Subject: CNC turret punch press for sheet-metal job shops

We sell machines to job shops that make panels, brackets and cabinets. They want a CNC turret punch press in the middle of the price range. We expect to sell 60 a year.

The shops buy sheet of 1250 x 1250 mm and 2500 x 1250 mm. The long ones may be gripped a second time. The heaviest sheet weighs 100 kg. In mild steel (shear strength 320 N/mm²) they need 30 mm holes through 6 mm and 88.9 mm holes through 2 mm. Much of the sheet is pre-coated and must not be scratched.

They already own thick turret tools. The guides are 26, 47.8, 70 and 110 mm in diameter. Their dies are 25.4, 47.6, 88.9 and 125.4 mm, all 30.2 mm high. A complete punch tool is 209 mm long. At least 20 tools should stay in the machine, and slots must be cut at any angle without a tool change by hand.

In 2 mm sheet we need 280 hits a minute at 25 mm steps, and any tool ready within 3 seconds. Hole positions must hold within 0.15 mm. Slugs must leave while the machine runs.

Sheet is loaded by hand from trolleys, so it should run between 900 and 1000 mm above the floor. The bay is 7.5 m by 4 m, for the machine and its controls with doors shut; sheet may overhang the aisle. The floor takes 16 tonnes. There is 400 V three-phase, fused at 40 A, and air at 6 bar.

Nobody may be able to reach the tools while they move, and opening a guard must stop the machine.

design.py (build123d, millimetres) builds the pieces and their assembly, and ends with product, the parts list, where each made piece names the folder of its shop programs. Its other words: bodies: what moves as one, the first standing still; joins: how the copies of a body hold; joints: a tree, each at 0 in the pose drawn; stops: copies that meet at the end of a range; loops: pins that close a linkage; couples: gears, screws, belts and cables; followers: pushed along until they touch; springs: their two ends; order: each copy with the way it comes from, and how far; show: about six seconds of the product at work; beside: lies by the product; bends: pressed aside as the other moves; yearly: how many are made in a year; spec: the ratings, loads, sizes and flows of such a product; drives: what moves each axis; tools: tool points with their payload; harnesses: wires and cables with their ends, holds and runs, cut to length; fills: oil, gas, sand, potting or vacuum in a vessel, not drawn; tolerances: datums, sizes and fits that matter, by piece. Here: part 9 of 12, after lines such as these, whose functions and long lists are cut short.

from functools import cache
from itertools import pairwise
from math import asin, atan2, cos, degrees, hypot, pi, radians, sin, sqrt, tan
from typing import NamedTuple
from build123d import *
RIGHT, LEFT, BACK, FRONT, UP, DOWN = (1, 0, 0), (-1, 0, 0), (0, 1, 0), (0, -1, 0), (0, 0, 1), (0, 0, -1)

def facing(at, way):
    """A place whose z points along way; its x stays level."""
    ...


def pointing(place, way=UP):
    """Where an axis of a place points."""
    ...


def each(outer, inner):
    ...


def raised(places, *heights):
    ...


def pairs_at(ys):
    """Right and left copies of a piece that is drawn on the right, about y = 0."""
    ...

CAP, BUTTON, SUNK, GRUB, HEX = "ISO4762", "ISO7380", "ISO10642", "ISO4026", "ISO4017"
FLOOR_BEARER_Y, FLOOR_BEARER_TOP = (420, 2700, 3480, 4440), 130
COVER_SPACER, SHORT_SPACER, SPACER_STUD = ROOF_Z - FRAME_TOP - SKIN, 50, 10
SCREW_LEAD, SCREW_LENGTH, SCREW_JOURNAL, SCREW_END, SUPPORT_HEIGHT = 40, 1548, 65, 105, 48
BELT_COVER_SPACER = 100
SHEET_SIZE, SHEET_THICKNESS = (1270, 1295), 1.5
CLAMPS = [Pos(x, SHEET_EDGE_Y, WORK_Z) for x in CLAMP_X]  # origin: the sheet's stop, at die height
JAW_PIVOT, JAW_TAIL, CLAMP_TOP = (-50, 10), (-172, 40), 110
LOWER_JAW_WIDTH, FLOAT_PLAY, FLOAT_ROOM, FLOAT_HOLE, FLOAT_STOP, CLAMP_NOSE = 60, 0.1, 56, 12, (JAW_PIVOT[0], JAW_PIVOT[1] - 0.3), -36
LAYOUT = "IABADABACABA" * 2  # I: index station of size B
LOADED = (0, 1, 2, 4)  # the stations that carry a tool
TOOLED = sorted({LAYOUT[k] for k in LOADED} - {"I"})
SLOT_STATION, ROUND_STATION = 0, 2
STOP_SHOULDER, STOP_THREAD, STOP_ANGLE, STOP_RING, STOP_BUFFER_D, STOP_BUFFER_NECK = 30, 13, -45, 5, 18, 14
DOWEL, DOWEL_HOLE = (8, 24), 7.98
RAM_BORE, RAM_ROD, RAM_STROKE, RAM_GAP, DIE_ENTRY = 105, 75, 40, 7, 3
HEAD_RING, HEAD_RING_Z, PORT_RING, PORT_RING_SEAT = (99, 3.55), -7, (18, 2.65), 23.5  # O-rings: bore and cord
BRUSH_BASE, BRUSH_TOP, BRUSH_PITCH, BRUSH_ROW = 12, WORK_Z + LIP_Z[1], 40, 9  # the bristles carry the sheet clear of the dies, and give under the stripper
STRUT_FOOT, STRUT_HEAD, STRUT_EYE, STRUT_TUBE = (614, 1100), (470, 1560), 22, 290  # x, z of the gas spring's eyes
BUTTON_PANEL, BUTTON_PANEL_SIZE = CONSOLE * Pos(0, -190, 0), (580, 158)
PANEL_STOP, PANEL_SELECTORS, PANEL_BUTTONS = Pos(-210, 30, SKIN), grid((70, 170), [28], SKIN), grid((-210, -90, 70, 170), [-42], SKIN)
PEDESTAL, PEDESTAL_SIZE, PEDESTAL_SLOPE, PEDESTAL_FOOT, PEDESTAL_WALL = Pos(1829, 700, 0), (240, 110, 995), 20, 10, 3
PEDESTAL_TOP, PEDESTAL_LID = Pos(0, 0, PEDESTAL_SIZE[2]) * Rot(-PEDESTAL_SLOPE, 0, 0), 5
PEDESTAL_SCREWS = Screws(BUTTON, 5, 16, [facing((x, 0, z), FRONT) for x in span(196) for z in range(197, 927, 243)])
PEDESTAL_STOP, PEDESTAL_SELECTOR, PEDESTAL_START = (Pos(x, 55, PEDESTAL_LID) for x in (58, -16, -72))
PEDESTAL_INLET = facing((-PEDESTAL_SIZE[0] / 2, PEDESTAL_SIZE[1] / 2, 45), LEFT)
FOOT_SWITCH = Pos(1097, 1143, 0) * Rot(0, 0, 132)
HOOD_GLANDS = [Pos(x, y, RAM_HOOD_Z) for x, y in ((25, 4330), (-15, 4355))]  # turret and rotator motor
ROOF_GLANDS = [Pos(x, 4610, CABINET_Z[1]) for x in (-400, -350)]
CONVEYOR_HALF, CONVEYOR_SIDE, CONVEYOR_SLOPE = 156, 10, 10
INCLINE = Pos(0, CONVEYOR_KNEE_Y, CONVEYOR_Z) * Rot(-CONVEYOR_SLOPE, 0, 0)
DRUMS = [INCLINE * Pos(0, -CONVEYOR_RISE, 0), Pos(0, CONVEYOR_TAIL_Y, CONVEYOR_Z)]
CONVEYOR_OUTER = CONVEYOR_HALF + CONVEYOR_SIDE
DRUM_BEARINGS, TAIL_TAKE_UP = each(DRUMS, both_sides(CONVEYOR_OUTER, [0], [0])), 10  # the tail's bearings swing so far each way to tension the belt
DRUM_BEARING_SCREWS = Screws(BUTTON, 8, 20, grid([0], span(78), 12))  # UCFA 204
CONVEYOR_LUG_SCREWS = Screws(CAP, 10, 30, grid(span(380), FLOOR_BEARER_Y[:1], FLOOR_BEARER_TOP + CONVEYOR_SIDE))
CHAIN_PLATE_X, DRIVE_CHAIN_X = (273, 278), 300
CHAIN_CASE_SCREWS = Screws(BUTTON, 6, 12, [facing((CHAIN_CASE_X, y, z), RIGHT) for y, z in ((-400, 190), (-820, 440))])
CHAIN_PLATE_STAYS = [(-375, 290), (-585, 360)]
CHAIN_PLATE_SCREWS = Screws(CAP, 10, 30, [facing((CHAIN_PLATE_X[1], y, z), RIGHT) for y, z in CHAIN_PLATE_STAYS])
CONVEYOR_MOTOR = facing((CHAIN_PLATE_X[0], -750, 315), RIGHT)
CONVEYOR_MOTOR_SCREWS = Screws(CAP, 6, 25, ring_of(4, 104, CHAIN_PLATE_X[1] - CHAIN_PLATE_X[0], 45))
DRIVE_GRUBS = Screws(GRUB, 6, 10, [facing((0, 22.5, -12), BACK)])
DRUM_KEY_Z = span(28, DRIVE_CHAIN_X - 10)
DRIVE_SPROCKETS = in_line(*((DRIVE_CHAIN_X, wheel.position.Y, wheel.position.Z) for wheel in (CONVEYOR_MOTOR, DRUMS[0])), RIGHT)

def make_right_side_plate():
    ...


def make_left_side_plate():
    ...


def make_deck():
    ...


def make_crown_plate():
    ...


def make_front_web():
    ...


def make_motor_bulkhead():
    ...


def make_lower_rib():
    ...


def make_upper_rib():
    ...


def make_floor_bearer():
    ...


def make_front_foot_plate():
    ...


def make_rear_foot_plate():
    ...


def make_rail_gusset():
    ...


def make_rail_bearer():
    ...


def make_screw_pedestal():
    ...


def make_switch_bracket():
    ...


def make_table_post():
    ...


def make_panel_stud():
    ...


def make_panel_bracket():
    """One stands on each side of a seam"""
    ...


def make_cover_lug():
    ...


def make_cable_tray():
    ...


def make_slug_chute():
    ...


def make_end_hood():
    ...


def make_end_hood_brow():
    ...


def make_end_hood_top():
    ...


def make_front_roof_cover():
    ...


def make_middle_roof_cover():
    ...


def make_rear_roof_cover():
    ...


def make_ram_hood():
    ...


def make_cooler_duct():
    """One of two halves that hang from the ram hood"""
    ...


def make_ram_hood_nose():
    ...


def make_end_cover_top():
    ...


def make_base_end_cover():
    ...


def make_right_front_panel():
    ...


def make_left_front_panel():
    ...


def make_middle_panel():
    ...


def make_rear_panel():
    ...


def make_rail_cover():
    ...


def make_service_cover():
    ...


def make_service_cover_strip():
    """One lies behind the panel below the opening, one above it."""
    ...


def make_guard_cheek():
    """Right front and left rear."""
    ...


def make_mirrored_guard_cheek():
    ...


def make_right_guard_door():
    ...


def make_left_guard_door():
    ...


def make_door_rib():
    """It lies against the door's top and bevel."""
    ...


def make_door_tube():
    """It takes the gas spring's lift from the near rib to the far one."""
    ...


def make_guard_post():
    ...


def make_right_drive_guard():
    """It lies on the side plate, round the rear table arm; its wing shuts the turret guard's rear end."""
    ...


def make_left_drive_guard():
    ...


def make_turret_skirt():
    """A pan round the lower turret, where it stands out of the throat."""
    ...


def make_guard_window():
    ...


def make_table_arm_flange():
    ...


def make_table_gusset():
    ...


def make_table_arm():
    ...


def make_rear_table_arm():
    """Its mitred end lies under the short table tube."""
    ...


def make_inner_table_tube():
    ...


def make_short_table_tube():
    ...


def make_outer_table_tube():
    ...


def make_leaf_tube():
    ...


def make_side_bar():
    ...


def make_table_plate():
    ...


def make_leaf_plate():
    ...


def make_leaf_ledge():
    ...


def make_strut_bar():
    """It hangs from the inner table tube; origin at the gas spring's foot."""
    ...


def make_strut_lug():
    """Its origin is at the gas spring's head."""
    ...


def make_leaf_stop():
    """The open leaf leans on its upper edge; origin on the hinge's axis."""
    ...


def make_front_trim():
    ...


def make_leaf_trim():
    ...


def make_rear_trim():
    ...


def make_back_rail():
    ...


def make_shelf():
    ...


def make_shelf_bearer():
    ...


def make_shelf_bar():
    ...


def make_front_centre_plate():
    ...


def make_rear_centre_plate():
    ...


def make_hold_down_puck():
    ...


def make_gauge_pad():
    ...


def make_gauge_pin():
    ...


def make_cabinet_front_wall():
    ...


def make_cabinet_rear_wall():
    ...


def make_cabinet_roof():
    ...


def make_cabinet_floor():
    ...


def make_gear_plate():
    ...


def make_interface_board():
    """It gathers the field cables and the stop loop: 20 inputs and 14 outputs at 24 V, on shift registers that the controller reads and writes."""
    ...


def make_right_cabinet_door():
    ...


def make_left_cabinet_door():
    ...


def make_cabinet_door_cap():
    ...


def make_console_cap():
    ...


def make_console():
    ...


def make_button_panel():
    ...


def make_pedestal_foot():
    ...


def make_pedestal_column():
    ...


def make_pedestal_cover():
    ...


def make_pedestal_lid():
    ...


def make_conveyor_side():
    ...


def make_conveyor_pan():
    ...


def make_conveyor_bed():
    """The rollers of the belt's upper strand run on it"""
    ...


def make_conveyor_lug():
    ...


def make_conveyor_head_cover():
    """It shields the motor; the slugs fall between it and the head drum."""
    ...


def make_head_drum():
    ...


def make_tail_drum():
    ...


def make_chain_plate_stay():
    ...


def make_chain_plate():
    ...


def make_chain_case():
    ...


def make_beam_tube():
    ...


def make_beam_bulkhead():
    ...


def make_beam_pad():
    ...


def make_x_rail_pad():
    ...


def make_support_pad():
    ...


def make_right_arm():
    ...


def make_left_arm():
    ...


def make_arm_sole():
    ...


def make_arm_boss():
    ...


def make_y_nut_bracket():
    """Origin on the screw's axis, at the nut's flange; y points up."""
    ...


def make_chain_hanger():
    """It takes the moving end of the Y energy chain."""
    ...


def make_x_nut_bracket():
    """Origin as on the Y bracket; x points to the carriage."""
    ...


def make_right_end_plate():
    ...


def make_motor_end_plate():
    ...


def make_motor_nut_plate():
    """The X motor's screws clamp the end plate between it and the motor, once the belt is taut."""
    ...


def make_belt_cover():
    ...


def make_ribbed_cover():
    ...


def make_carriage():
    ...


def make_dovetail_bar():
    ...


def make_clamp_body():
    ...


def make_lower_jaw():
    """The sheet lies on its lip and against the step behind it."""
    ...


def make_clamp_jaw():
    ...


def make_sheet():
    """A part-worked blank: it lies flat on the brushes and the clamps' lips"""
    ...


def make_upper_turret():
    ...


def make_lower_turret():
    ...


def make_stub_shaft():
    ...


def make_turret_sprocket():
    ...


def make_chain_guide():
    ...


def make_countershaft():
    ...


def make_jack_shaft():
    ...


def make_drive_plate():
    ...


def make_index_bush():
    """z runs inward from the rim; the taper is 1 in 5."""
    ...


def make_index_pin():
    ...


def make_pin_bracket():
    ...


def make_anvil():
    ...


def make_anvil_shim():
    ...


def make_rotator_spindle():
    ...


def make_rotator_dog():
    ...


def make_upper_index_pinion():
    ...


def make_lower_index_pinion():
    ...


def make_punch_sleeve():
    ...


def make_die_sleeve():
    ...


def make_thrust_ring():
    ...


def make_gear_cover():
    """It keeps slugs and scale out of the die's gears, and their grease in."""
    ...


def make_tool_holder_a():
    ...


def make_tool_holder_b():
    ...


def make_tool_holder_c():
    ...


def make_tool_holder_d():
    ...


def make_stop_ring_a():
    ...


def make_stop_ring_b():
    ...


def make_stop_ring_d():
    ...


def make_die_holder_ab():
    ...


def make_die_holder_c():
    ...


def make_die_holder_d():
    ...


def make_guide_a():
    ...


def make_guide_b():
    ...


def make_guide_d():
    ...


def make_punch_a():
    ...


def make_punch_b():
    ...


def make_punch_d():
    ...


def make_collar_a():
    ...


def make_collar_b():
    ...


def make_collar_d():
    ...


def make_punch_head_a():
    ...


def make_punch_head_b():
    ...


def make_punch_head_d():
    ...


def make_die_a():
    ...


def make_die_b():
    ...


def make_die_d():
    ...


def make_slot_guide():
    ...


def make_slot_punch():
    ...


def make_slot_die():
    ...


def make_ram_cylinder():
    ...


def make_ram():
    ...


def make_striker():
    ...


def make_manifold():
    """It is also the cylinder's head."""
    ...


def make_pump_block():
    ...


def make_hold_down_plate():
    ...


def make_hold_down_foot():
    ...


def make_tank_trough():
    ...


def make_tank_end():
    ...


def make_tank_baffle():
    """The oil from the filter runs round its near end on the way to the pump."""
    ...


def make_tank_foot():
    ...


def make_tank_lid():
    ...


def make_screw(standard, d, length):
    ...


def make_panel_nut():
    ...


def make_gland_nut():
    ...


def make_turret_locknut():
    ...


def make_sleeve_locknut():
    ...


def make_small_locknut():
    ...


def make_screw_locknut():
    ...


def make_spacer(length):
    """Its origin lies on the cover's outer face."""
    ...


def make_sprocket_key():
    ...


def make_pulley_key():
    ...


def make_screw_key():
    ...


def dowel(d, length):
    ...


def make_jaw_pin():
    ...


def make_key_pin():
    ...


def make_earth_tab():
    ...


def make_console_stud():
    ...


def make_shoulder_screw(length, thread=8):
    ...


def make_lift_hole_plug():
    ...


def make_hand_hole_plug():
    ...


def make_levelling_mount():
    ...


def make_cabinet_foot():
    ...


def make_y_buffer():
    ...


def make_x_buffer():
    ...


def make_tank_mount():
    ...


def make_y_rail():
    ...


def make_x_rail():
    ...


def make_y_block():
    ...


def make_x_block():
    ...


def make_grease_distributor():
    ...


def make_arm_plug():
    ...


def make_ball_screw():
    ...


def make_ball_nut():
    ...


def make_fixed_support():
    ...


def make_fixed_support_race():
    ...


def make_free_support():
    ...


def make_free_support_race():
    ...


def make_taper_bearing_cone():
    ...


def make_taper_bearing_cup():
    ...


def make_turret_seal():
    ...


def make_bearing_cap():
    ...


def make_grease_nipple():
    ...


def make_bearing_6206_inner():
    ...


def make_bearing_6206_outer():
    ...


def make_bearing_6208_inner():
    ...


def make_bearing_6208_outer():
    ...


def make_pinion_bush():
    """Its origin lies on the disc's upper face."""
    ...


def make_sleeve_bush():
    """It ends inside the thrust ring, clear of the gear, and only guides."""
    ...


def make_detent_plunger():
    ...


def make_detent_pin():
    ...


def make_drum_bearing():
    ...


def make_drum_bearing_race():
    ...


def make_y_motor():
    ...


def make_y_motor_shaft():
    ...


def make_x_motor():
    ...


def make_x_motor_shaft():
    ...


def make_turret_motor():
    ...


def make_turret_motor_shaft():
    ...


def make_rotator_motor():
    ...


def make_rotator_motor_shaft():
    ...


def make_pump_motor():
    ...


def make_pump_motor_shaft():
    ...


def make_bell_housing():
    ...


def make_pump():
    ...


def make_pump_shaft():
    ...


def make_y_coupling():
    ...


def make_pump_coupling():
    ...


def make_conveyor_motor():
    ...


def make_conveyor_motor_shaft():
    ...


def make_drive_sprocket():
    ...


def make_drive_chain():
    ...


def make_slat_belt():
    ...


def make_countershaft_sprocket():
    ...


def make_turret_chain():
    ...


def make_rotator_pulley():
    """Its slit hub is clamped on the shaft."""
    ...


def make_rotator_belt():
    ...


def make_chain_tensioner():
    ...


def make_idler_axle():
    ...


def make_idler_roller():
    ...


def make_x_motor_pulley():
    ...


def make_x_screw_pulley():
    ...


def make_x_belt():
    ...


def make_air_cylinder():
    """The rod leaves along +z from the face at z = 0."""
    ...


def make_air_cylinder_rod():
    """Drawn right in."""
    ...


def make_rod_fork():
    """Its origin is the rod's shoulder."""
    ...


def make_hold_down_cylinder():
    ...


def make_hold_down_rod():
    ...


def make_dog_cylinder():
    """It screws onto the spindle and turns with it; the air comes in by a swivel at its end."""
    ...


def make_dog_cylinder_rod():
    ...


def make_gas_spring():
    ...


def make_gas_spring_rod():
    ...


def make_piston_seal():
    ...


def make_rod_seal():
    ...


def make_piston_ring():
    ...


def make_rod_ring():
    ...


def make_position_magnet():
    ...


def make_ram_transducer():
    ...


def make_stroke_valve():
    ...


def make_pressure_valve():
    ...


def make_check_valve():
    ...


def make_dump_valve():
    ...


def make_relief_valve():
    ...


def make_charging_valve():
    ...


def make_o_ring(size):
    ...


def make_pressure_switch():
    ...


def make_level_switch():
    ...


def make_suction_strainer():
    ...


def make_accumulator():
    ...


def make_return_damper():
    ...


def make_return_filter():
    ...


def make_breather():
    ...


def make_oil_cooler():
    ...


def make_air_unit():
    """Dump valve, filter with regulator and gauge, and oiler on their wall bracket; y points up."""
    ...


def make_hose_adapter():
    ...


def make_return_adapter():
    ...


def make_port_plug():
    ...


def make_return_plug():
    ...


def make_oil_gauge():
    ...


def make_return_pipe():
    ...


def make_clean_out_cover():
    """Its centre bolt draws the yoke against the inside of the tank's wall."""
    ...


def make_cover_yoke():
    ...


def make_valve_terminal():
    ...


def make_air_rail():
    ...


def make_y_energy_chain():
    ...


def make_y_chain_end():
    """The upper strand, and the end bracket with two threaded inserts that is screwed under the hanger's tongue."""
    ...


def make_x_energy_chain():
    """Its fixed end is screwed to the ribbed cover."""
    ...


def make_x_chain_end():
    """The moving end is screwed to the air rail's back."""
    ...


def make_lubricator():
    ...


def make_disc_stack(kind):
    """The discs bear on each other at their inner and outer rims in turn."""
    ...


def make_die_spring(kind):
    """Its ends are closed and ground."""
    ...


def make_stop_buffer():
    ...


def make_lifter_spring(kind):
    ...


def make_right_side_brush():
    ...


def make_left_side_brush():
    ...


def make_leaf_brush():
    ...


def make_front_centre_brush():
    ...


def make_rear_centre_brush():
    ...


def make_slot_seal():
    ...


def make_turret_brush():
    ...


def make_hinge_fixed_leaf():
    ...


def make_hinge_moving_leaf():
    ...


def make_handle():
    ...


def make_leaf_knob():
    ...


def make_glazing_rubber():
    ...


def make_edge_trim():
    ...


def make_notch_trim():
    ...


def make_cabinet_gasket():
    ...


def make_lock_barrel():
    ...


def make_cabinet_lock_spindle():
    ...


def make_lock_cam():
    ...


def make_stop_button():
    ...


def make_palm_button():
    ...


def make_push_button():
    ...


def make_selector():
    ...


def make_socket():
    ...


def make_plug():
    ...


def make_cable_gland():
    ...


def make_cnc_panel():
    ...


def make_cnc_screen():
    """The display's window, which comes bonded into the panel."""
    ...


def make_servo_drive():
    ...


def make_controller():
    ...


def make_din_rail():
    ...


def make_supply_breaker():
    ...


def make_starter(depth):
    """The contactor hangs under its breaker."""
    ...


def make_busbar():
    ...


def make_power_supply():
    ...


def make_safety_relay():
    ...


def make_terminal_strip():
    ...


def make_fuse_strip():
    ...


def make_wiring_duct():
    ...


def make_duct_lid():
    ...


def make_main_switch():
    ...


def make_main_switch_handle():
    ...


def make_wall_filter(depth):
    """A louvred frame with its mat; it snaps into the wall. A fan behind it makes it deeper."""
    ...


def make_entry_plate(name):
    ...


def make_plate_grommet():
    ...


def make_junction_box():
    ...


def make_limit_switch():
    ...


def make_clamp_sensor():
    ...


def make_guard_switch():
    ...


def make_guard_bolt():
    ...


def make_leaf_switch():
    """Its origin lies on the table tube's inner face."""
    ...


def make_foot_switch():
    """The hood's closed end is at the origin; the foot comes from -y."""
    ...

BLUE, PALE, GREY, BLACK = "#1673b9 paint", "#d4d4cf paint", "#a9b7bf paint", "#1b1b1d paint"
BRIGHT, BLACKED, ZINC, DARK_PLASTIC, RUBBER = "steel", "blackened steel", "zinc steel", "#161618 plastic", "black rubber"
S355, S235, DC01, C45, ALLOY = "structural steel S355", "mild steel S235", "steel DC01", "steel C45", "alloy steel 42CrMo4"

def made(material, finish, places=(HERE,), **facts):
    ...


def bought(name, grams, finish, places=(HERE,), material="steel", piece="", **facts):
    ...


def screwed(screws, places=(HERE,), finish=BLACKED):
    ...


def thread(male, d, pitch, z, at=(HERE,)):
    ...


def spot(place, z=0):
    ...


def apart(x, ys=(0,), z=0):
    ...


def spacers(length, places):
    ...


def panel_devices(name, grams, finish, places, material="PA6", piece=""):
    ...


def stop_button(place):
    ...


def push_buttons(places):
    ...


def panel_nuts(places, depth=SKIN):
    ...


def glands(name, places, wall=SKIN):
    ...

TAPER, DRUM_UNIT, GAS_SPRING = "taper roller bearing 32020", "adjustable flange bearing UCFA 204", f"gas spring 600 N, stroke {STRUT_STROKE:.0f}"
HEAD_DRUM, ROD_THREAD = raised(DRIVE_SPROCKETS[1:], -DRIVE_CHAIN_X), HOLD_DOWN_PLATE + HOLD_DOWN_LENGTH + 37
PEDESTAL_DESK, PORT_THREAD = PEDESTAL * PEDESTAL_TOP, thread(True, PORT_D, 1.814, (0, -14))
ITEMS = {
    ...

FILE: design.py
    "Console stop button": stop_button(BUTTON_PANEL * PANEL_STOP),
    "Console selector": panel_devices("selector switch 22 mm, 24 V", 45, DARK_PLASTIC, each([BUTTON_PANEL], PANEL_SELECTORS), piece="Selector"),
    "Console button": push_buttons(each([BUTTON_PANEL], PANEL_BUTTONS)),
    "Console button nut": panel_nuts(each([BUTTON_PANEL], [PANEL_STOP, *PANEL_SELECTORS, *PANEL_BUTTONS])),
    "Pedestal foot": made(S235, BLUE, [PEDESTAL]),
    "Pedestal column": made(DC01, BLUE, [PEDESTAL]),
    "Pedestal cover": made(DC01, BLUE, [PEDESTAL]),
    "Pedestal screw": screwed(PEDESTAL_SCREWS, [PEDESTAL]),
    "Pedestal lid": made(S235, BLACK, [PEDESTAL_DESK]),
    "Pedestal stop button": panel_devices("emergency stop button 22 mm, low head, 2 NC, 24 V", 65, "#d01c1c plastic", [PEDESTAL_DESK * PEDESTAL_STOP]),
    "Pedestal selector": panel_devices("selector switch 22 mm, 24 V", 45, DARK_PLASTIC, [PEDESTAL_DESK * PEDESTAL_SELECTOR], piece="Selector"),
    "Start button": push_buttons([PEDESTAL_DESK * PEDESTAL_START]),
    "Pedestal button nut": panel_nuts(each([PEDESTAL_DESK], [PEDESTAL_STOP, PEDESTAL_SELECTOR, PEDESTAL_START]), PEDESTAL_LID),
    **glands("Pedestal", [PEDESTAL * PEDESTAL_INLET], PEDESTAL_WALL),
    **glands("Hood", HOOD_GLANDS),
    **glands("Roof", ROOF_GLANDS),
    "Foot switch": bought("foot switch with hood, 24 V, 1 NO + 1 NC", 2300, "#7f9a98 paint", [FOOT_SWITCH], "aluminium"),
    # Scrap conveyor
    "Conveyor side": made(S235, BLUE, apart(CONVEYOR_OUTER - CONVEYOR_SIDE / 2)),
    "Conveyor pan": made(S235, BLUE),
    "Conveyor bed": made(S235, BLUE),
    "Conveyor lug": made(S235, BLUE, pairs_at(FLOOR_BEARER_Y[:1])),
    "Conveyor lug screw": screwed(CONVEYOR_LUG_SCREWS),
    "Conveyor head cover": made(S235, BLUE, [INCLINE]),
    "Head drum": made(C45, BRIGHT, HEAD_DRUM),
    "Tail drum": made(C45, BRIGHT, [DRUMS[1] * facing((0, 0, 0), RIGHT)]),
    "Drum bearing": bought(DRUM_UNIT, 390, BLACK, DRUM_BEARINGS, "cast iron"),
    "Drum bearing race": bought(DRUM_UNIT, 90, BRIGHT, DRUM_BEARINGS),
    "Drum bearing screw": screwed(DRUM_BEARING_SCREWS, DRUM_BEARINGS),
    "Slat belt": bought("hinged steel slat chain with side rollers, 300 wide, pitch 50.8", 45000, BLACKED),
    "Chain plate stay": made(S235, BLUE, [facing((0, y, z), RIGHT) for y, z in CHAIN_PLATE_STAYS]),
    "Chain plate": made(S235, BLUE),
    "Chain plate screw": screwed(CHAIN_PLATE_SCREWS),
    "Conveyor motor": bought("geared motor 400 V 90 W, 27 rpm, 20 N m", 4500, BLACK, [CONVEYOR_MOTOR], threads=thread(False, 6, 1, (-5, -28), CONVEYOR_MOTOR_SCREWS.seats)),
    "Conveyor motor shaft": bought("geared motor 400 V 90 W, 27 rpm, 20 N m", 200, BRIGHT, raised(DRIVE_SPROCKETS[:1], CHAIN_PLATE_X[0] - DRIVE_CHAIN_X)),
    "Conveyor motor screw": screwed(CONVEYOR_MOTOR_SCREWS, [CONVEYOR_MOTOR]),
    "Drive sprocket": bought("sprocket 08B, 17 teeth, keyed bore 20", 330, BLACKED, DRIVE_SPROCKETS, threads=thread(False, 6, 1, (-0.5, -12.5), DRIVE_GRUBS.seats)),
    "Drive set screw": screwed(DRIVE_GRUBS, DRIVE_SPROCKETS),
    "Drum key": bought("key DIN 6885 A 6 x 6 x 28", 8, BRIGHT, raised(HEAD_DRUM, DRUM_KEY_Z[0] + SCREW_END - 3), piece="Screw key"),
    "Drive chain": bought("roller chain 08B-1, 60 links", 520, BLACKED, DRIVE_SPROCKETS[:1]),
    "Chain case": made(DC01, BLUE),
    "Chain case spacer": spacers(SHORT_SPACER, CHAIN_CASE_SCREWS.seats),
    "Chain case screw": screwed(CHAIN_CASE_SCREWS),
}


def parts_list():
    """Each piece's facts and places, and the names of the copies for each use."""
    pieces, places, copies = {}, {}, {}
    for use, item in ITEMS.items():
        name = item.piece or use
        pieces[name] = item.facts if "bought" in item.facts else {"folder": name.lower().replace(" ", "_").replace("-", "_"), **item.facts}
        copies[use] = [f"{name}-{len(places.get(name, ())) + k + 1}" for k in range(len(item.places))]
        places.setdefault(name, []).extend(item.places)
    return pieces, places, copies


PIECES, PLACES, COPIES = parts_list()


def placed(name, piece):
    return [place * piece for place in PLACES[name]]


if __name__ == "__main__":
    assembly = Compound(children=[
        *placed("Right side plate", make_right_side_plate()),  # Right side plate
        *placed("Left side plate", make_left_side_plate()),  # Left side plate
        *placed("Deck", make_deck()),  # Deck
        *placed("Crown plate", make_crown_plate()),  # Crown plate
        *placed("Front web", make_front_web()),  # Front web
        *placed("Motor bulkhead", make_motor_bulkhead()),  # Motor bulkhead
        *placed("Lower rib", make_lower_rib()),  # Lower rib
        *placed("Upper rib", make_upper_rib()),  # Upper rib
        *placed("Floor bearer", make_floor_bearer()),  # Floor bearer
        *placed("Front foot plate", make_front_foot_plate()),  # Front foot plate
        *placed("Rear foot plate", make_rear_foot_plate()),  # Rear foot plate
        *placed("Rail gusset", make_rail_gusset()),  # Rail gusset
        *placed("Rail bearer", make_rail_bearer()),  # Rail bearer
        *placed("Screw pedestal", make_screw_pedestal()),  # Screw pedestal
        *placed("Switch bracket", make_switch_bracket()),  # Switch bracket
        *placed("Table post", make_table_post()),  # Table post
        *placed("Panel stud", make_panel_stud()),  # Panel stud
        *placed("Panel bracket", make_panel_bracket()),  # Panel bracket
        *placed("Cover lug", make_cover_lug()),  # Cover lug
        *placed("Cable tray", make_cable_tray()),  # Cable tray
        *placed("Slug chute", make_slug_chute()),  # Slug chute
        *placed("Levelling mount", make_levelling_mount()),  # Levelling mount
        *placed("Hexagon bolt M24x80", make_screw(HEX, 24, 80)),  # Hexagon bolt M24x80
        *placed("Lift hole plug", make_lift_hole_plug()),  # Lift hole plug
        *placed("Hand hole plug", make_hand_hole_plug()),  # Hand hole plug
        *placed("End hood", make_end_hood()),  # End hood
        *placed("End hood brow", make_end_hood_brow()),  # End hood brow
        *placed("End hood top", make_end_hood_top()),  # End hood top
        *placed("Front roof cover", make_front_roof_cover()),  # Front roof cover
        *placed("Middle roof cover", make_middle_roof_cover()),  # Middle roof cover
        *placed("Rear roof cover", make_rear_roof_cover()),  # Rear roof cover
        *placed("Ram hood", make_ram_hood()),  # Ram hood
        *placed("Ram hood nose", make_ram_hood_nose()),  # Ram hood nose
        *placed("Spacer M6x80", make_spacer(COVER_SPACER)),  # Spacer M6x80
        *placed("Button screw M6x12, thread lock", make_screw(BUTTON, 6, 12)),  # Button screw M6x12, thread lock
        *placed("Base end cover", make_base_end_cover()),  # Base end cover
        *placed("End cover top", make_end_cover_top()),  # End cover top
        *placed("Button screw M8x20, thread lock", make_screw(BUTTON, 8, 20)),  # Button screw M8x20, thread lock
        *placed("Edge trim", make_edge_trim()),  # Edge trim
        *placed("Notch trim", make_notch_trim()),  # Notch trim
        *placed("Stop button", make_stop_button()),  # Stop button
        *placed("Panel nut", make_panel_nut()),  # Panel nut
        *placed("Right front panel", make_right_front_panel()),  # Right front panel
        *placed("Left front panel", make_left_front_panel()),  # Left front panel
        *placed("Middle panel", make_middle_panel()),  # Middle panel
        *placed("Rear panel", make_rear_panel()),  # Rear panel
        *placed("Rail cover", make_rail_cover()),  # Rail cover
        *placed("Service cover", make_service_cover()),  # Service cover
        *placed("Service cover strip", make_service_cover_strip()),  # Service cover strip
        *placed("Hinge fixed leaf", make_hinge_fixed_leaf()),  # Hinge fixed leaf
        *placed("Hinge moving leaf", make_hinge_moving_leaf()),  # Hinge moving leaf
        *placed("Lock barrel", make_lock_barrel()),  # Lock barrel
        *placed("Lock cam", make_lock_cam()),  # Lock cam
        *placed("Socket", make_socket()),  # Socket
        *placed("Plug", make_plug()),  # Plug
        *placed("Air unit", make_air_unit()),  # Air unit
        *placed("Lubricator", make_lubricator()),  # Lubricator
        *placed("Valve terminal", make_valve_terminal()),  # Valve terminal
        *placed("Junction box", make_junction_box()),  # Junction box
        *placed("Cap screw M6x25, thread lock", make_screw(CAP, 6, 25)),  # Cap screw M6x25, thread lock
        *placed("Y rail", make_y_rail()),  # Y rail
        *placed("Cap screw M8x30", make_screw(CAP, 8, 30)),  # Cap screw M8x30
        *placed("Y block", make_y_block()),  # Y block
        *placed("Ball screw", make_ball_screw()),  # Ball screw
        *placed("Ball nut", make_ball_nut()),  # Ball nut
        *placed("Fixed support", make_fixed_support()),  # Fixed support
        *placed("Fixed support race", make_fixed_support_race()),  # Fixed support race
        *placed("Cap screw M10x70", make_screw(CAP, 10, 70)),  # Cap screw M10x70
        *placed("Free support", make_free_support()),  # Free support
        *placed("Free support race", make_free_support_race()),  # Free support race
        *placed("Screw locknut", make_screw_locknut()),  # Screw locknut
        *placed("Screw key", make_screw_key()),  # Screw key
        *placed("Y motor", make_y_motor()),  # Y motor
        *placed("Y motor shaft", make_y_motor_shaft()),  # Y motor shaft
        *placed("Cap screw M12x45", make_screw(CAP, 12, 45)),  # Cap screw M12x45
        *placed("Y coupling", make_y_coupling()),  # Y coupling
        *placed("Y buffer", make_y_buffer()),  # Y buffer
        *placed("Limit switch", make_limit_switch()),  # Limit switch
        *placed("Clamp sensor", make_clamp_sensor()),  # Clamp sensor
        *placed("Y nut bracket", make_y_nut_bracket()),  # Y nut bracket
        *placed("Cap screw M16x45, thread lock", make_screw(CAP, 16, 45)),  # Cap screw M16x45, thread lock
        *placed("Beam tube", make_beam_tube()),  # Beam tube
        *placed("Beam bulkhead", make_beam_bulkhead()),  # Beam bulkhead
        *placed("Beam pad", make_beam_pad()),  # Beam pad
        *placed("X rail pad", make_x_rail_pad()),  # X rail pad
        *placed("Support pad", make_support_pad()),  # Support pad
        *placed("Right arm", make_right_arm()),  # Right arm
        *placed("Left arm", make_left_arm()),  # Left arm
        *placed("Arm sole", make_arm_sole()),  # Arm sole
        *placed("Arm boss", make_arm_boss()),  # Arm boss
        *placed("Arm plug", make_arm_plug()),  # Arm plug
        *placed("Right end plate", make_right_end_plate()),  # Right end plate
        *placed("Motor end plate", make_motor_end_plate()),  # Motor end plate
        *placed("Countersunk screw M8x25", make_screw(SUNK, 8, 25)),  # Countersunk screw M8x25
        *placed("Ribbed cover", make_ribbed_cover()),  # Ribbed cover
        *placed("Chain hanger", make_chain_hanger()),  # Chain hanger
        *placed("Cap screw M8x25", make_screw(CAP, 8, 25)),  # Cap screw M8x25
        *placed("Y energy chain", make_y_energy_chain()),  # Y energy chain
        *placed("Y chain end", make_y_chain_end()),  # Y chain end
        *placed("X energy chain", make_x_energy_chain()),  # X energy chain
        *placed("X chain end", make_x_chain_end()),  # X chain end
        *placed("Grease distributor", make_grease_distributor()),  # Grease distributor
        *placed("Air rail", make_air_rail()),  # Air rail
        *placed("X rail", make_x_rail()),  # X rail
        *placed("X block", make_x_block()),  # X block
        *placed("X motor", make_x_motor()),  # X motor
        *placed("X motor shaft", make_x_motor_shaft()),  # X motor shaft
        *placed("Motor nut plate", make_motor_nut_plate()),  # Motor nut plate
        *placed("X motor pulley", make_x_motor_pulley()),  # X motor pulley
        *placed("X screw pulley", make_x_screw_pulley()),  # X screw pulley
        *placed("X belt", make_x_belt()),  # X belt
        *placed("X buffer", make_x_buffer()),  # X buffer
        *placed("Belt cover", make_belt_cover()),  # Belt cover
        *placed("Spacer M6x100", make_spacer(BELT_COVER_SPACER)),  # Spacer M6x100
        *placed("Carriage", make_carriage()),  # Carriage
        *placed("X nut bracket", make_x_nut_bracket()),  # X nut bracket
        *placed("Dovetail bar", make_dovetail_bar()),  # Dovetail bar
        *placed("Clamp body", make_clamp_body()),  # Clamp body
        *placed("Lower jaw", make_lower_jaw()),  # Lower jaw
        *placed("Clamp jaw", make_clamp_jaw()),  # Clamp jaw
        *placed("Jaw pin", make_jaw_pin()),  # Jaw pin
        *placed("Air cylinder", make_air_cylinder()),  # Air cylinder
        *placed("Air cylinder rod", make_air_cylinder_rod()),  # Air cylinder rod
        *placed("Cap screw M6x70", make_screw(CAP, 6, 70)),  # Cap screw M6x70
        *placed("Rod fork", make_rod_fork()),  # Rod fork
        *placed("Cap screw M8x70", make_screw(CAP, 8, 70)),  # Cap screw M8x70
        *placed("Sheet", make_sheet()),  # Sheet
        *placed("Upper turret", make_upper_turret()),  # Upper turret
        *placed("Lower turret", make_lower_turret()),  # Lower turret
        *placed("Stub shaft", make_stub_shaft()),  # Stub shaft
        *placed("Cap screw M16x70", make_screw(CAP, 16, 70)),  # Cap screw M16x70
        *placed("Turret bearing cone", make_taper_bearing_cone()),  # Turret bearing cone
        *placed("Turret bearing cup", make_taper_bearing_cup()),  # Turret bearing cup
        *placed("Turret locknut", make_turret_locknut()),  # Turret locknut
        *placed("Turret seal", make_turret_seal()),  # Turret seal
        *placed("Bearing cap", make_bearing_cap()),  # Bearing cap
        *placed("Grease nipple", make_grease_nipple()),  # Grease nipple
        *placed("Turret sprocket", make_turret_sprocket()),  # Turret sprocket
        *placed("Turret chain", make_turret_chain()),  # Turret chain
        *placed("Countershaft", make_countershaft()),  # Countershaft
        *placed("Countershaft sprocket", make_countershaft_sprocket()),  # Countershaft sprocket
        *placed("Sprocket key", make_sprocket_key()),  # Sprocket key
        *placed("Bearing 6208 inner", make_bearing_6208_inner()),  # Bearing 6208 inner
        *placed("Bearing 6208 outer", make_bearing_6208_outer()),  # Bearing 6208 outer
        *placed("Drive plate", make_drive_plate()),  # Drive plate
        *placed("Turret motor", make_turret_motor()),  # Turret motor

        *placed("Turret motor shaft", make_turret_motor_shaft()),  # Turret motor shaft
        *placed("Index bush", make_index_bush()),  # Index bush
        *placed("Index pin", make_index_pin()),  # Index pin
        *placed("Pin bracket", make_pin_bracket()),  # Pin bracket
        *placed("Anvil", make_anvil()),  # Anvil
        *placed("Anvil shim", make_anvil_shim()),  # Anvil shim
        *placed("Turret brush", make_turret_brush()),  # Turret brush
        *placed("Spacer M6x50", make_spacer(SHORT_SPACER)),  # Spacer M6x50
        *placed("Rotator motor", make_rotator_motor()),  # Rotator motor
        *placed("Rotator motor shaft", make_rotator_motor_shaft()),  # Rotator motor shaft
        *placed("Jack shaft", make_jack_shaft()),  # Jack shaft
        *placed("Bearing 6206 inner", make_bearing_6206_inner()),  # Bearing 6206 inner
        *placed("Bearing 6206 outer", make_bearing_6206_outer()),  # Bearing 6206 outer
        *placed("Rotator pulley", make_rotator_pulley()),  # Rotator pulley
        *placed("Pulley key", make_pulley_key()),  # Pulley key
        *placed("Rotator belt", make_rotator_belt()),  # Rotator belt
        *placed("Chain tensioner", make_chain_tensioner()),  # Chain tensioner
        *placed("Chain guide", make_chain_guide()),  # Chain guide
        *placed("Idler axle", make_idler_axle()),  # Idler axle
        *placed("Idler roller", make_idler_roller()),  # Idler roller
        *placed("Rotator spindle", make_rotator_spindle()),  # Rotator spindle
        *placed("Small locknut", make_small_locknut()),  # Small locknut
        *placed("Rotator dog", make_rotator_dog()),  # Rotator dog
        *placed("Dog cylinder", make_dog_cylinder()),  # Dog cylinder
        *placed("Dog rod", make_dog_cylinder_rod()),  # Dog rod
        *placed("Upper index pinion", make_upper_index_pinion()),  # Upper index pinion
        *placed("Lower index pinion", make_lower_index_pinion()),  # Lower index pinion
        *placed("Punch sleeve", make_punch_sleeve()),  # Punch sleeve
        *placed("Die sleeve", make_die_sleeve()),  # Die sleeve
        *placed("Gear cover", make_gear_cover()),  # Gear cover
        *placed("Sleeve bush", make_sleeve_bush()),  # Sleeve bush
        *placed("Thrust ring", make_thrust_ring()),  # Thrust ring
        *placed("Pinion bush", make_pinion_bush()),  # Pinion bush
        *placed("Sleeve locknut", make_sleeve_locknut()),  # Sleeve locknut
        *placed("Detent plunger", make_detent_plunger()),  # Detent plunger
        *placed("Detent pin", make_detent_pin()),  # Detent pin
        *placed("Tool holder A", make_tool_holder_a()),  # Tool holder A
        *placed("Cap screw M10x30", make_screw(CAP, 10, 30)),  # Cap screw M10x30
        *placed("Hexagon bolt M10x40", make_screw(HEX, 10, 40)),  # Hexagon bolt M10x40
        *placed("Die A", make_die_a()),  # Die A
        *placed("Set screw M6x10", make_screw(GRUB, 6, 10)),  # Set screw M6x10
        *placed("Guide A", make_guide_a()),  # Guide A
        *placed("Punch A", make_punch_a()),  # Punch A
        *placed("Collar A", make_collar_a()),  # Collar A
        *placed("Punch head A", make_punch_head_a()),  # Punch head A
        *placed("Stripper spring A", make_die_spring("A")),  # Stripper spring A
        *placed("Lifter spring A", make_lifter_spring("A")),  # Lifter spring A
        *placed("Tool holder B", make_tool_holder_b()),  # Tool holder B
        *placed("Die holder AB", make_die_holder_ab()),  # Die holder AB
        *placed("Die B", make_die_b()),  # Die B
        *placed("Guide B", make_guide_b()),  # Guide B
        *placed("Punch B", make_punch_b()),  # Punch B
        *placed("Collar B", make_collar_b()),  # Collar B
        *placed("Punch head B", make_punch_head_b()),  # Punch head B
        *placed("Stripper spring B", make_die_spring("B")),  # Stripper spring B
        *placed("Lifter spring B", make_lifter_spring("B")),  # Lifter spring B
        *placed("Slot guide", make_slot_guide()),  # Slot guide
        *placed("Slot punch", make_slot_punch()),  # Slot punch
        *placed("Slot die", make_slot_die()),  # Slot die
        *placed("Tool holder C", make_tool_holder_c()),  # Tool holder C
        *placed("Die holder C", make_die_holder_c()),  # Die holder C
        *placed("Tool holder D", make_tool_holder_d()),  # Tool holder D
        *placed("Die holder D", make_die_holder_d()),  # Die holder D
        *placed("Die D", make_die_d()),  # Die D
        *placed("Guide D", make_guide_d()),  # Guide D
        *placed("Punch D", make_punch_d()),  # Punch D
        *placed("Collar D", make_collar_d()),  # Collar D
        *placed("Punch head D", make_punch_head_d()),  # Punch head D
        *placed("Stripper spring D", make_disc_stack("D")),  # Stripper spring D
        *placed("Lifter spring D", make_lifter_spring("D")),  # Lifter spring D
        *placed("Key pin", make_key_pin()),  # Key pin
        *placed("Dowel", dowel(*DOWEL)),  # Dowel
        *placed("Stop screw", make_shoulder_screw(STOP_SHOULDER, STOP_THREAD)),  # Stop screw
        *placed("Stop buffer", make_stop_buffer()),  # Stop buffer
        *placed("Stop ring A", make_stop_ring_a()),  # Stop ring A
        *placed("Stop ring B", make_stop_ring_b()),  # Stop ring B
        *placed("Stop ring D", make_stop_ring_d()),  # Stop ring D
        *placed("Ram cylinder", make_ram_cylinder()),  # Ram cylinder
        *placed("Ram", make_ram()),  # Ram
        *placed("Striker", make_striker()),  # Striker
        *placed("Position magnet", make_position_magnet()),  # Position magnet
        *placed("Piston seal", make_piston_seal()),  # Piston seal
        *placed("Rod seal", make_rod_seal()),  # Rod seal
        *placed("Rod wiper", make_rod_seal()),  # Rod wiper
        *placed("Piston ring", make_piston_ring()),  # Piston ring
        *placed("Rod ring", make_rod_ring()),  # Rod ring
        *placed("Manifold", make_manifold()),  # Manifold
        *placed("Cap screw M24x300", make_screw(CAP, 24, 300)),  # Cap screw M24x300
        *placed("Ram transducer", make_ram_transducer()),  # Ram transducer
        *placed("Stroke valve", make_stroke_valve()),  # Stroke valve
        *placed("Cap screw M6x40, thread lock", make_screw(CAP, 6, 40)),  # Cap screw M6x40, thread lock
        *placed("Pressure valve", make_pressure_valve()),  # Pressure valve
        *placed("Cap screw M5x50", make_screw(CAP, 5, 50)),  # Cap screw M5x50
        *placed("Accumulator", make_accumulator()),  # Accumulator
        *placed("Check valve", make_check_valve()),  # Check valve
        *placed("Dump valve", make_dump_valve()),  # Dump valve
        *placed("Pressure switch", make_pressure_switch()),  # Pressure switch
        *placed("Head O-ring", make_o_ring(HEAD_RING)),  # Head O-ring
        *placed("Port O-ring", make_o_ring(PORT_RING)),  # Port O-ring
        *placed("Hold-down plate", make_hold_down_plate()),  # Hold-down plate
        *placed("Hold-down cylinder", make_hold_down_cylinder()),  # Hold-down cylinder
        *placed("Hold-down rod", make_hold_down_rod()),  # Hold-down rod
        *placed("Hold-down foot", make_hold_down_foot()),  # Hold-down foot
        *placed("Hold-down puck", make_hold_down_puck()),  # Hold-down puck
        *placed("Tank trough", make_tank_trough()),  # Tank trough
        *placed("Tank baffle", make_tank_baffle()),  # Tank baffle
        *placed("Tank end", make_tank_end()),  # Tank end
        *placed("Tank foot", make_tank_foot()),  # Tank foot
        *placed("Tank lid", make_tank_lid()),  # Tank lid
        *placed("Tank mount", make_tank_mount()),  # Tank mount
        *placed("Pump motor", make_pump_motor()),  # Pump motor
        *placed("Pump motor shaft", make_pump_motor_shaft()),  # Pump motor shaft
        *placed("Bell housing", make_bell_housing()),  # Bell housing
        *placed("Pump coupling", make_pump_coupling()),  # Pump coupling
        *placed("Pump", make_pump()),  # Pump
        *placed("Pump shaft", make_pump_shaft()),  # Pump shaft
        *placed("Pump block", make_pump_block()),  # Pump block
        *placed("Hose adapter", make_hose_adapter()),  # Hose adapter
        *placed("Return adapter", make_return_adapter()),  # Return adapter
        *placed("Return plug", make_return_plug()),  # Return plug
        *placed("Return damper", make_return_damper()),  # Return damper
        *placed("Oil gauge", make_oil_gauge()),  # Oil gauge
        *placed("Charging valve", make_charging_valve()),  # Charging valve
        *placed("Relief valve", make_relief_valve()),  # Relief valve
        *placed("Suction strainer", make_suction_strainer()),  # Suction strainer
        *placed("Level switch", make_level_switch()),  # Level switch
        *placed("Port plug", make_port_plug()),  # Port plug
        *placed("Return pipe", make_return_pipe()),  # Return pipe
        *placed("Clean-out cover", make_clean_out_cover()),  # Clean-out cover
        *placed("Cover yoke", make_cover_yoke()),  # Cover yoke
        *placed("Return filter", make_return_filter()),  # Return filter
        *placed("Breather", make_breather()),  # Breather
        *placed("Oil cooler", make_oil_cooler()),  # Oil cooler
        *placed("Cooler duct", make_cooler_duct()),  # Cooler duct
        *placed("Front centre plate", make_front_centre_plate()),  # Front centre plate
        *placed("Rear centre plate", make_rear_centre_plate()),  # Rear centre plate
        *placed("Front centre brush", make_front_centre_brush()),  # Front centre brush
        *placed("Rear centre brush", make_rear_centre_brush()),  # Rear centre brush
        *placed("Slot seal", make_slot_seal()),  # Slot seal
        *placed("Table arm flange", make_table_arm_flange()),  # Table arm flange
        *placed("Table gusset", make_table_gusset()),  # Table gusset
        *placed("Table arm", make_table_arm()),  # Table arm
        *placed("Rear table arm", make_rear_table_arm()),  # Rear table arm
        *placed("Inner table tube", make_inner_table_tube()),  # Inner table tube
        *placed("Outer table tube", make_outer_table_tube()),  # Outer table tube
        *placed("Short table tube", make_short_table_tube()),  # Short table tube
        *placed("Side bar", make_side_bar()),  # Side bar
        *placed("Table plate", make_table_plate()),  # Table plate
        *placed("Leaf ledge", make_leaf_ledge()),  # Leaf ledge
        *placed("Leaf stop", make_leaf_stop()),  # Leaf stop
        *placed("Back rail", make_back_rail()),  # Back rail
        *placed("Front trim", make_front_trim()),  # Front trim
        *placed("Rear trim", make_rear_trim()),  # Rear trim
        *placed("Right side brush", make_right_side_brush()),  # Right side brush
        *placed("Left side brush", make_left_side_brush()),  # Left side brush
        *placed("Leaf brush", make_leaf_brush()),  # Leaf brush
        *placed("Leaf plate", make_leaf_plate()),  # Leaf plate
        *placed("Leaf tube", make_leaf_tube()),  # Leaf tube
        *placed("Strut bar", make_strut_bar()),  # Strut bar
        *placed("Strut lug", make_strut_lug()),  # Strut lug
        *placed("Leaf switch", make_leaf_switch()),  # Leaf switch
        *placed("Leaf trim", make_leaf_trim()),  # Leaf trim
        *placed("Handle", make_handle()),  # Handle
        *placed("Leaf knob", make_leaf_knob()),  # Leaf knob
        *placed("Shelf", make_shelf()),  # Shelf
        *placed("Shelf bearer", make_shelf_bearer()),  # Shelf bearer
        *placed("Shelf bar", make_shelf_bar()),  # Shelf bar
        *placed("Gauge pad", make_gauge_pad()),  # Gauge pad
        *placed("Gauge pin", make_gauge_pin()),  # Gauge pin
        *placed("Guard cheek", make_guard_cheek()),  # Guard cheek
        *placed("Mirrored guard cheek", make_mirrored_guard_cheek()),  # Mirrored guard cheek
        *placed("Guard post", make_guard_post()),  # Guard post
        *placed("Hexagon bolt M12x25", make_screw(HEX, 12, 25)),  # Hexagon bolt M12x25
        *placed("Right guard door", make_right_guard_door()),  # Right guard door
        *placed("Left guard door", make_left_guard_door()),  # Left guard door
        *placed("Door rib", make_door_rib()),  # Door rib
        *placed("Door tube", make_door_tube()),  # Door tube
        *placed("Guard window", make_guard_window()),  # Guard window
        *placed("Glazing rubber", make_glazing_rubber()),  # Glazing rubber
        *placed("Guard switch", make_guard_switch()),  # Guard switch
        *placed("Button screw M5x16, thread lock", make_screw(BUTTON, 5, 16)),  # Button screw M5x16, thread lock
        *placed("Guard bolt", make_guard_bolt()),  # Guard bolt
        *placed("Right drive guard", make_right_drive_guard()),  # Right drive guard
        *placed("Left drive guard", make_left_drive_guard()),  # Left drive guard
        *placed("Turret skirt", make_turret_skirt()),  # Turret skirt
        *placed("Gas spring", make_gas_spring()),  # Gas spring
        *placed("Gas spring rod", make_gas_spring_rod()),  # Gas spring rod
        *placed("Shoulder screw", make_shoulder_screw(STRUT_EYE + 1)),  # Shoulder screw
        *placed("Cabinet front wall", make_cabinet_front_wall()),  # Cabinet front wall
        *placed("Cabinet rear wall", make_cabinet_rear_wall()),  # Cabinet rear wall
        *placed("Cabinet roof", make_cabinet_roof()),  # Cabinet roof
        *placed("Cabinet floor", make_cabinet_floor()),  # Cabinet floor
        *placed("Gear plate", make_gear_plate()),  # Gear plate
        *placed("Cabinet foot", make_cabinet_foot()),  # Cabinet foot
        *placed("Servo drive", make_servo_drive()),  # Servo drive
        *placed("Controller", make_controller()),  # Controller
        *placed("DIN rail", make_din_rail()),  # DIN rail
        *placed("Small starter", make_starter(97)),  # Small starter
        *placed("Large starter", make_starter(110)),  # Large starter
        *placed("Supply breaker", make_supply_breaker()),  # Supply breaker
        *placed("Busbar", make_busbar()),  # Busbar
        *placed("Power supply", make_power_supply()),  # Power supply
        *placed("Safety relay", make_safety_relay()),  # Safety relay
        *placed("Terminal strip", make_terminal_strip()),  # Terminal strip
        *placed("Fuse strip", make_fuse_strip()),  # Fuse strip
        *placed("Wiring duct", make_wiring_duct()),  # Wiring duct
        *placed("Duct lid", make_duct_lid()),  # Duct lid
        *placed("Interface board", make_interface_board()),  # Interface board
        *placed("Main switch", make_main_switch()),  # Main switch
        *placed("Main switch handle", make_main_switch_handle()),  # Main switch handle
        *placed("Cable gland", make_cable_gland()),  # Cable gland
        *placed("Gland nut", make_gland_nut()),  # Gland nut
        *placed("Filter fan", make_wall_filter(110)),  # Filter fan
        *placed("Outlet filter", make_wall_filter(25)),  # Outlet filter
        *placed("Lower entry", make_entry_plate("Lower entry")),  # Lower entry
        *placed("Upper entry", make_entry_plate("Upper entry")),  # Upper entry
        *placed("Plate grommet", make_plate_grommet()),  # Plate grommet
        *placed("Right cabinet door", make_right_cabinet_door()),  # Right cabinet door
        *placed("Left cabinet door", make_left_cabinet_door()),  # Left cabinet door
        *placed("Cabinet door cap", make_cabinet_door_cap()),  # Cabinet door cap
        *placed("Earth tab", make_earth_tab()),  # Earth tab
        *placed("Cabinet gasket", make_cabinet_gasket()),  # Cabinet gasket
        *placed("Cabinet lock spindle", make_cabinet_lock_spindle()),  # Cabinet lock spindle
        *placed("Console", make_console()),  # Console
        *placed("Console cap", make_console_cap()),  # Console cap
        *placed("Console stud", make_console_stud()),  # Console stud
        *placed("CNC panel", make_cnc_panel()),  # CNC panel
        *placed("CNC screen", make_cnc_screen()),  # CNC screen
        *placed("Button panel", make_button_panel()),  # Button panel
        *placed("Selector", make_selector()),  # Selector
        *placed("Push button", make_push_button()),  # Push button
        *placed("Pedestal foot", make_pedestal_foot()),  # Pedestal foot
        *placed("Pedestal column", make_pedestal_column()),  # Pedestal column
        *placed("Pedestal cover", make_pedestal_cover()),  # Pedestal cover
        *placed("Pedestal lid", make_pedestal_lid()),  # Pedestal lid
        *placed("Pedestal stop button", make_palm_button()),  # Pedestal stop button
        *placed("Foot switch", make_foot_switch()),  # Foot switch
        *placed("Conveyor side", make_conveyor_side()),  # Conveyor side
        *placed("Conveyor pan", make_conveyor_pan()),  # Conveyor pan
        *placed("Conveyor bed", make_conveyor_bed()),  # Conveyor bed
        *placed("Conveyor lug", make_conveyor_lug()),  # Conveyor lug
        *placed("Conveyor head cover", make_conveyor_head_cover()),  # Conveyor head cover
        *placed("Head drum", make_head_drum()),  # Head drum
        *placed("Tail drum", make_tail_drum()),  # Tail drum
        *placed("Drum bearing", make_drum_bearing()),  # Drum bearing
        *placed("Drum bearing race", make_drum_bearing_race()),  # Drum bearing race
        *placed("Slat belt", make_slat_belt()),  # Slat belt
        *placed("Chain plate stay", make_chain_plate_stay()),  # Chain plate stay
        *placed("Chain plate", make_chain_plate()),  # Chain plate
        *placed("Conveyor motor", make_conveyor_motor()),  # Conveyor motor
        *placed("Conveyor motor shaft", make_conveyor_motor_shaft()),  # Conveyor motor shaft
        *placed("Drive sprocket", make_drive_sprocket()),  # Drive sprocket
        *placed("Drive chain", make_drive_chain()),  # Drive chain
        *placed("Chain case", make_chain_case()),  # Chain case
    ])


# ---------------------------------------------------------------- Product


def every(*names):
    return [copy for name in names for copy in COPIES[name]]


def share(k, count, *names):
    """Of each piece's copies, the k-th of count equal shares: right before left, upper before lower."""
    return [copy for name in names for n, copy in enumerate(every(name)) if n * count // len(COPIES[name]) == k]


def sizes_of(*names, kinds=TOOLED):
    return [f"{name} {kind}" for name in names for kind in kinds]


def joined(word, host, *names):
    """Each copy to the copy of host that has its share."""
    return [[copy, other, word] for k, other in enumerate(every(host)) for copy in share(k, len(every(host)), *names)]


def joined_both(word, hosts, *names):
    return [[copy, f"{host}-1", word] for k, host in enumerate(hosts) for copy in share(k, 2, *names)]


def put(way, travel, *names):
    """One step for each piece or group, or for each list of copies."""
    return [{"put": name if isinstance(name, list) else [name] if name[0] == "@" else every(name), "from": list(way), "travel": travel} for name in names]


def lead_in(path, *names):
    return [{"put": step["put"], "path": [list(move) for move in path]} for step in put(UP, 0, *names)]


def sideways(travel, *names):
    return [step for name in names for k, way in enumerate((RIGHT, LEFT)) for step in put(way, travel, share(k, 2, name))]


def axially(travel, *names, way=UP):
    """Copies that come along an axis of their own."""
    steps = []
    for name in names:
        ways = {}
        for copy in name if isinstance(name, list) else every(name):
            piece, number = copy.rsplit("-", 1)
            ways.setdefault(pointing(PLACES[piece][int(number) - 1], way), []).append(copy)
        steps += [step for direction, copies in ways.items() for step in put(direction, travel, copies)]
    return steps


def screw_in(*names, clear_by=2):
    lists = [name if isinstance(name, list) else every(name) for name in names]
    return [step for copies in lists for step in axially(int(PIECES[copies[0].rsplit("-", 1)[0]]["bought"].split("x")[1]) + clear_by, copies)]


def halves(name):
    return [share(k, 2, name) for k in range(2)]


def moved(way, travel):
    return [round(v * travel, 3) for v in way]


def group(name, first, *steps):
    return {"group": name, "steps": [{"put": first if isinstance(first, list) else [first]}, *steps]}


def threaded(*names):
    return [{"put": every(name), "in_place": "threaded"} for name in names]


def joint(kind, name, on, at, axis, **more):
    return {"name": name, "type": kind, "on": on, "moves": name, "at": spot(at), "axis": list(axis), **more}


LEVELS, HANDS = ("upper", "lower"), ("right", "left")
SIDE_PLATES, GUARD_DOORS, CABINET_DOORS = ([f"{hand.title()} {name}" for hand in HANDS] for name in ("side plate", "guard door", "cabinet door"))


def tool_copies(k):
    """Guide, punch, collar, stripper spring, head, lifter spring and holder at a station."""
    def number(kinds, among=LOADED):
        return sum(LAYOUT[n] in kinds for n in among if n <= k)

    kind = LAYOUT[k]
    size, like = ("B", "BI") if kind in "BI" else (kind, kind)
    guide, point, holder = ("Slot guide", "Slot punch", "Punch sleeve") if kind == "I" else sizes_of("Guide", "Punch", "Tool holder", kinds=kind)
    return [f"{guide}-{number(kind)}", f"{point}-{number(kind)}", *(f"{name} {size}-{number(like)}" for name in ("Collar", "Stripper spring", "Punch head", "Lifter spring")),
            f"{holder}-{number(kind, range(len(LAYOUT)))}"]


LIVE_TOOLS = {"slot": (SLOT_STATION, "Slot guide-1", "Slot punch-1", 1, "upper sleeve 1"), "round": (ROUND_STATION, "Guide B-1", "Punch B-1", 2, "upper turret")}
PUNCH_TRAVEL, SHEET_TOP = RAM_STROKE - RAM_GAP, BRUSH_TOP + SHEET_THICKNESS
CLAMP_NUMBERS = range(1, len(CLAMPS) + 1)
FLOAT_RANGE = [round(degrees((FLOAT_STOP[1] - JAW_PIVOT[1] + s * (FLOAT_HOLE - 8) / 2) / hypot(*(Vector(JAW_PIVOT) - Vector(JAW_TAIL)))), 2) for s in (-1, 1)]

BODIES = {
    "frame": [],
    "y axis": every("Y block", "Y nut", "Y nut screw", "Y nut bracket", "Y bracket screw", "Beam tube", "Beam bulkhead", "Beam pad", "X rail pad", "Support pad", "Right arm", "Left arm", "Arm sole",
                    "Arm boss", "Arm block screw", "Beam block screw", "Right end plate", "Motor end plate", "End plate screw", "Ribbed cover", "Ribbed cover screw", "X rail", "X rail screw",
                    "X fixed support", "X fixed support screw", "X free support", "X free support screw", "X motor", "X motor screw", "X belt", "X buffer", "Belt cover", "Belt cover spacer", "Belt cover screw",
                    "Chain hanger", "Hanger screw", "Y chain end", "Chain end screw", "X energy chain", "Motor nut plate", "X limit switch", "Arm plug") + share(1, 3, "Line clamp screw") + share(0, 2, "Grease distributor", "Distributor screw"),
    "y screw": every("Y screw", "Y fixed race", "Y free race", "Y locknut", "Y screw key", "Y coupling", "Y motor shaft"),
    "x axis": every("X block", "X block screw", "X nut", "X nut screw", "X nut bracket", "X bracket screw", "Carriage", "Dovetail bar", "Dovetail screw", "Clamp body", "Float dowel", "Clamp cylinder",
                    "Clamp cylinder screw", "Clamp lock screw", "Sheet", "Air rail", "Air rail screw", "X chain end") + share(2, 3, "Line clamp screw") + share(1, 2, "Grease distributor", "Distributor screw"),
    "x screw": every("X screw", "X fixed race", "X free race", "X locknut", "X screw key", "X screw pulley", "X screw pulley screw"),
    "x motor": every("X motor shaft", "X motor pulley", "X motor pulley screw"),
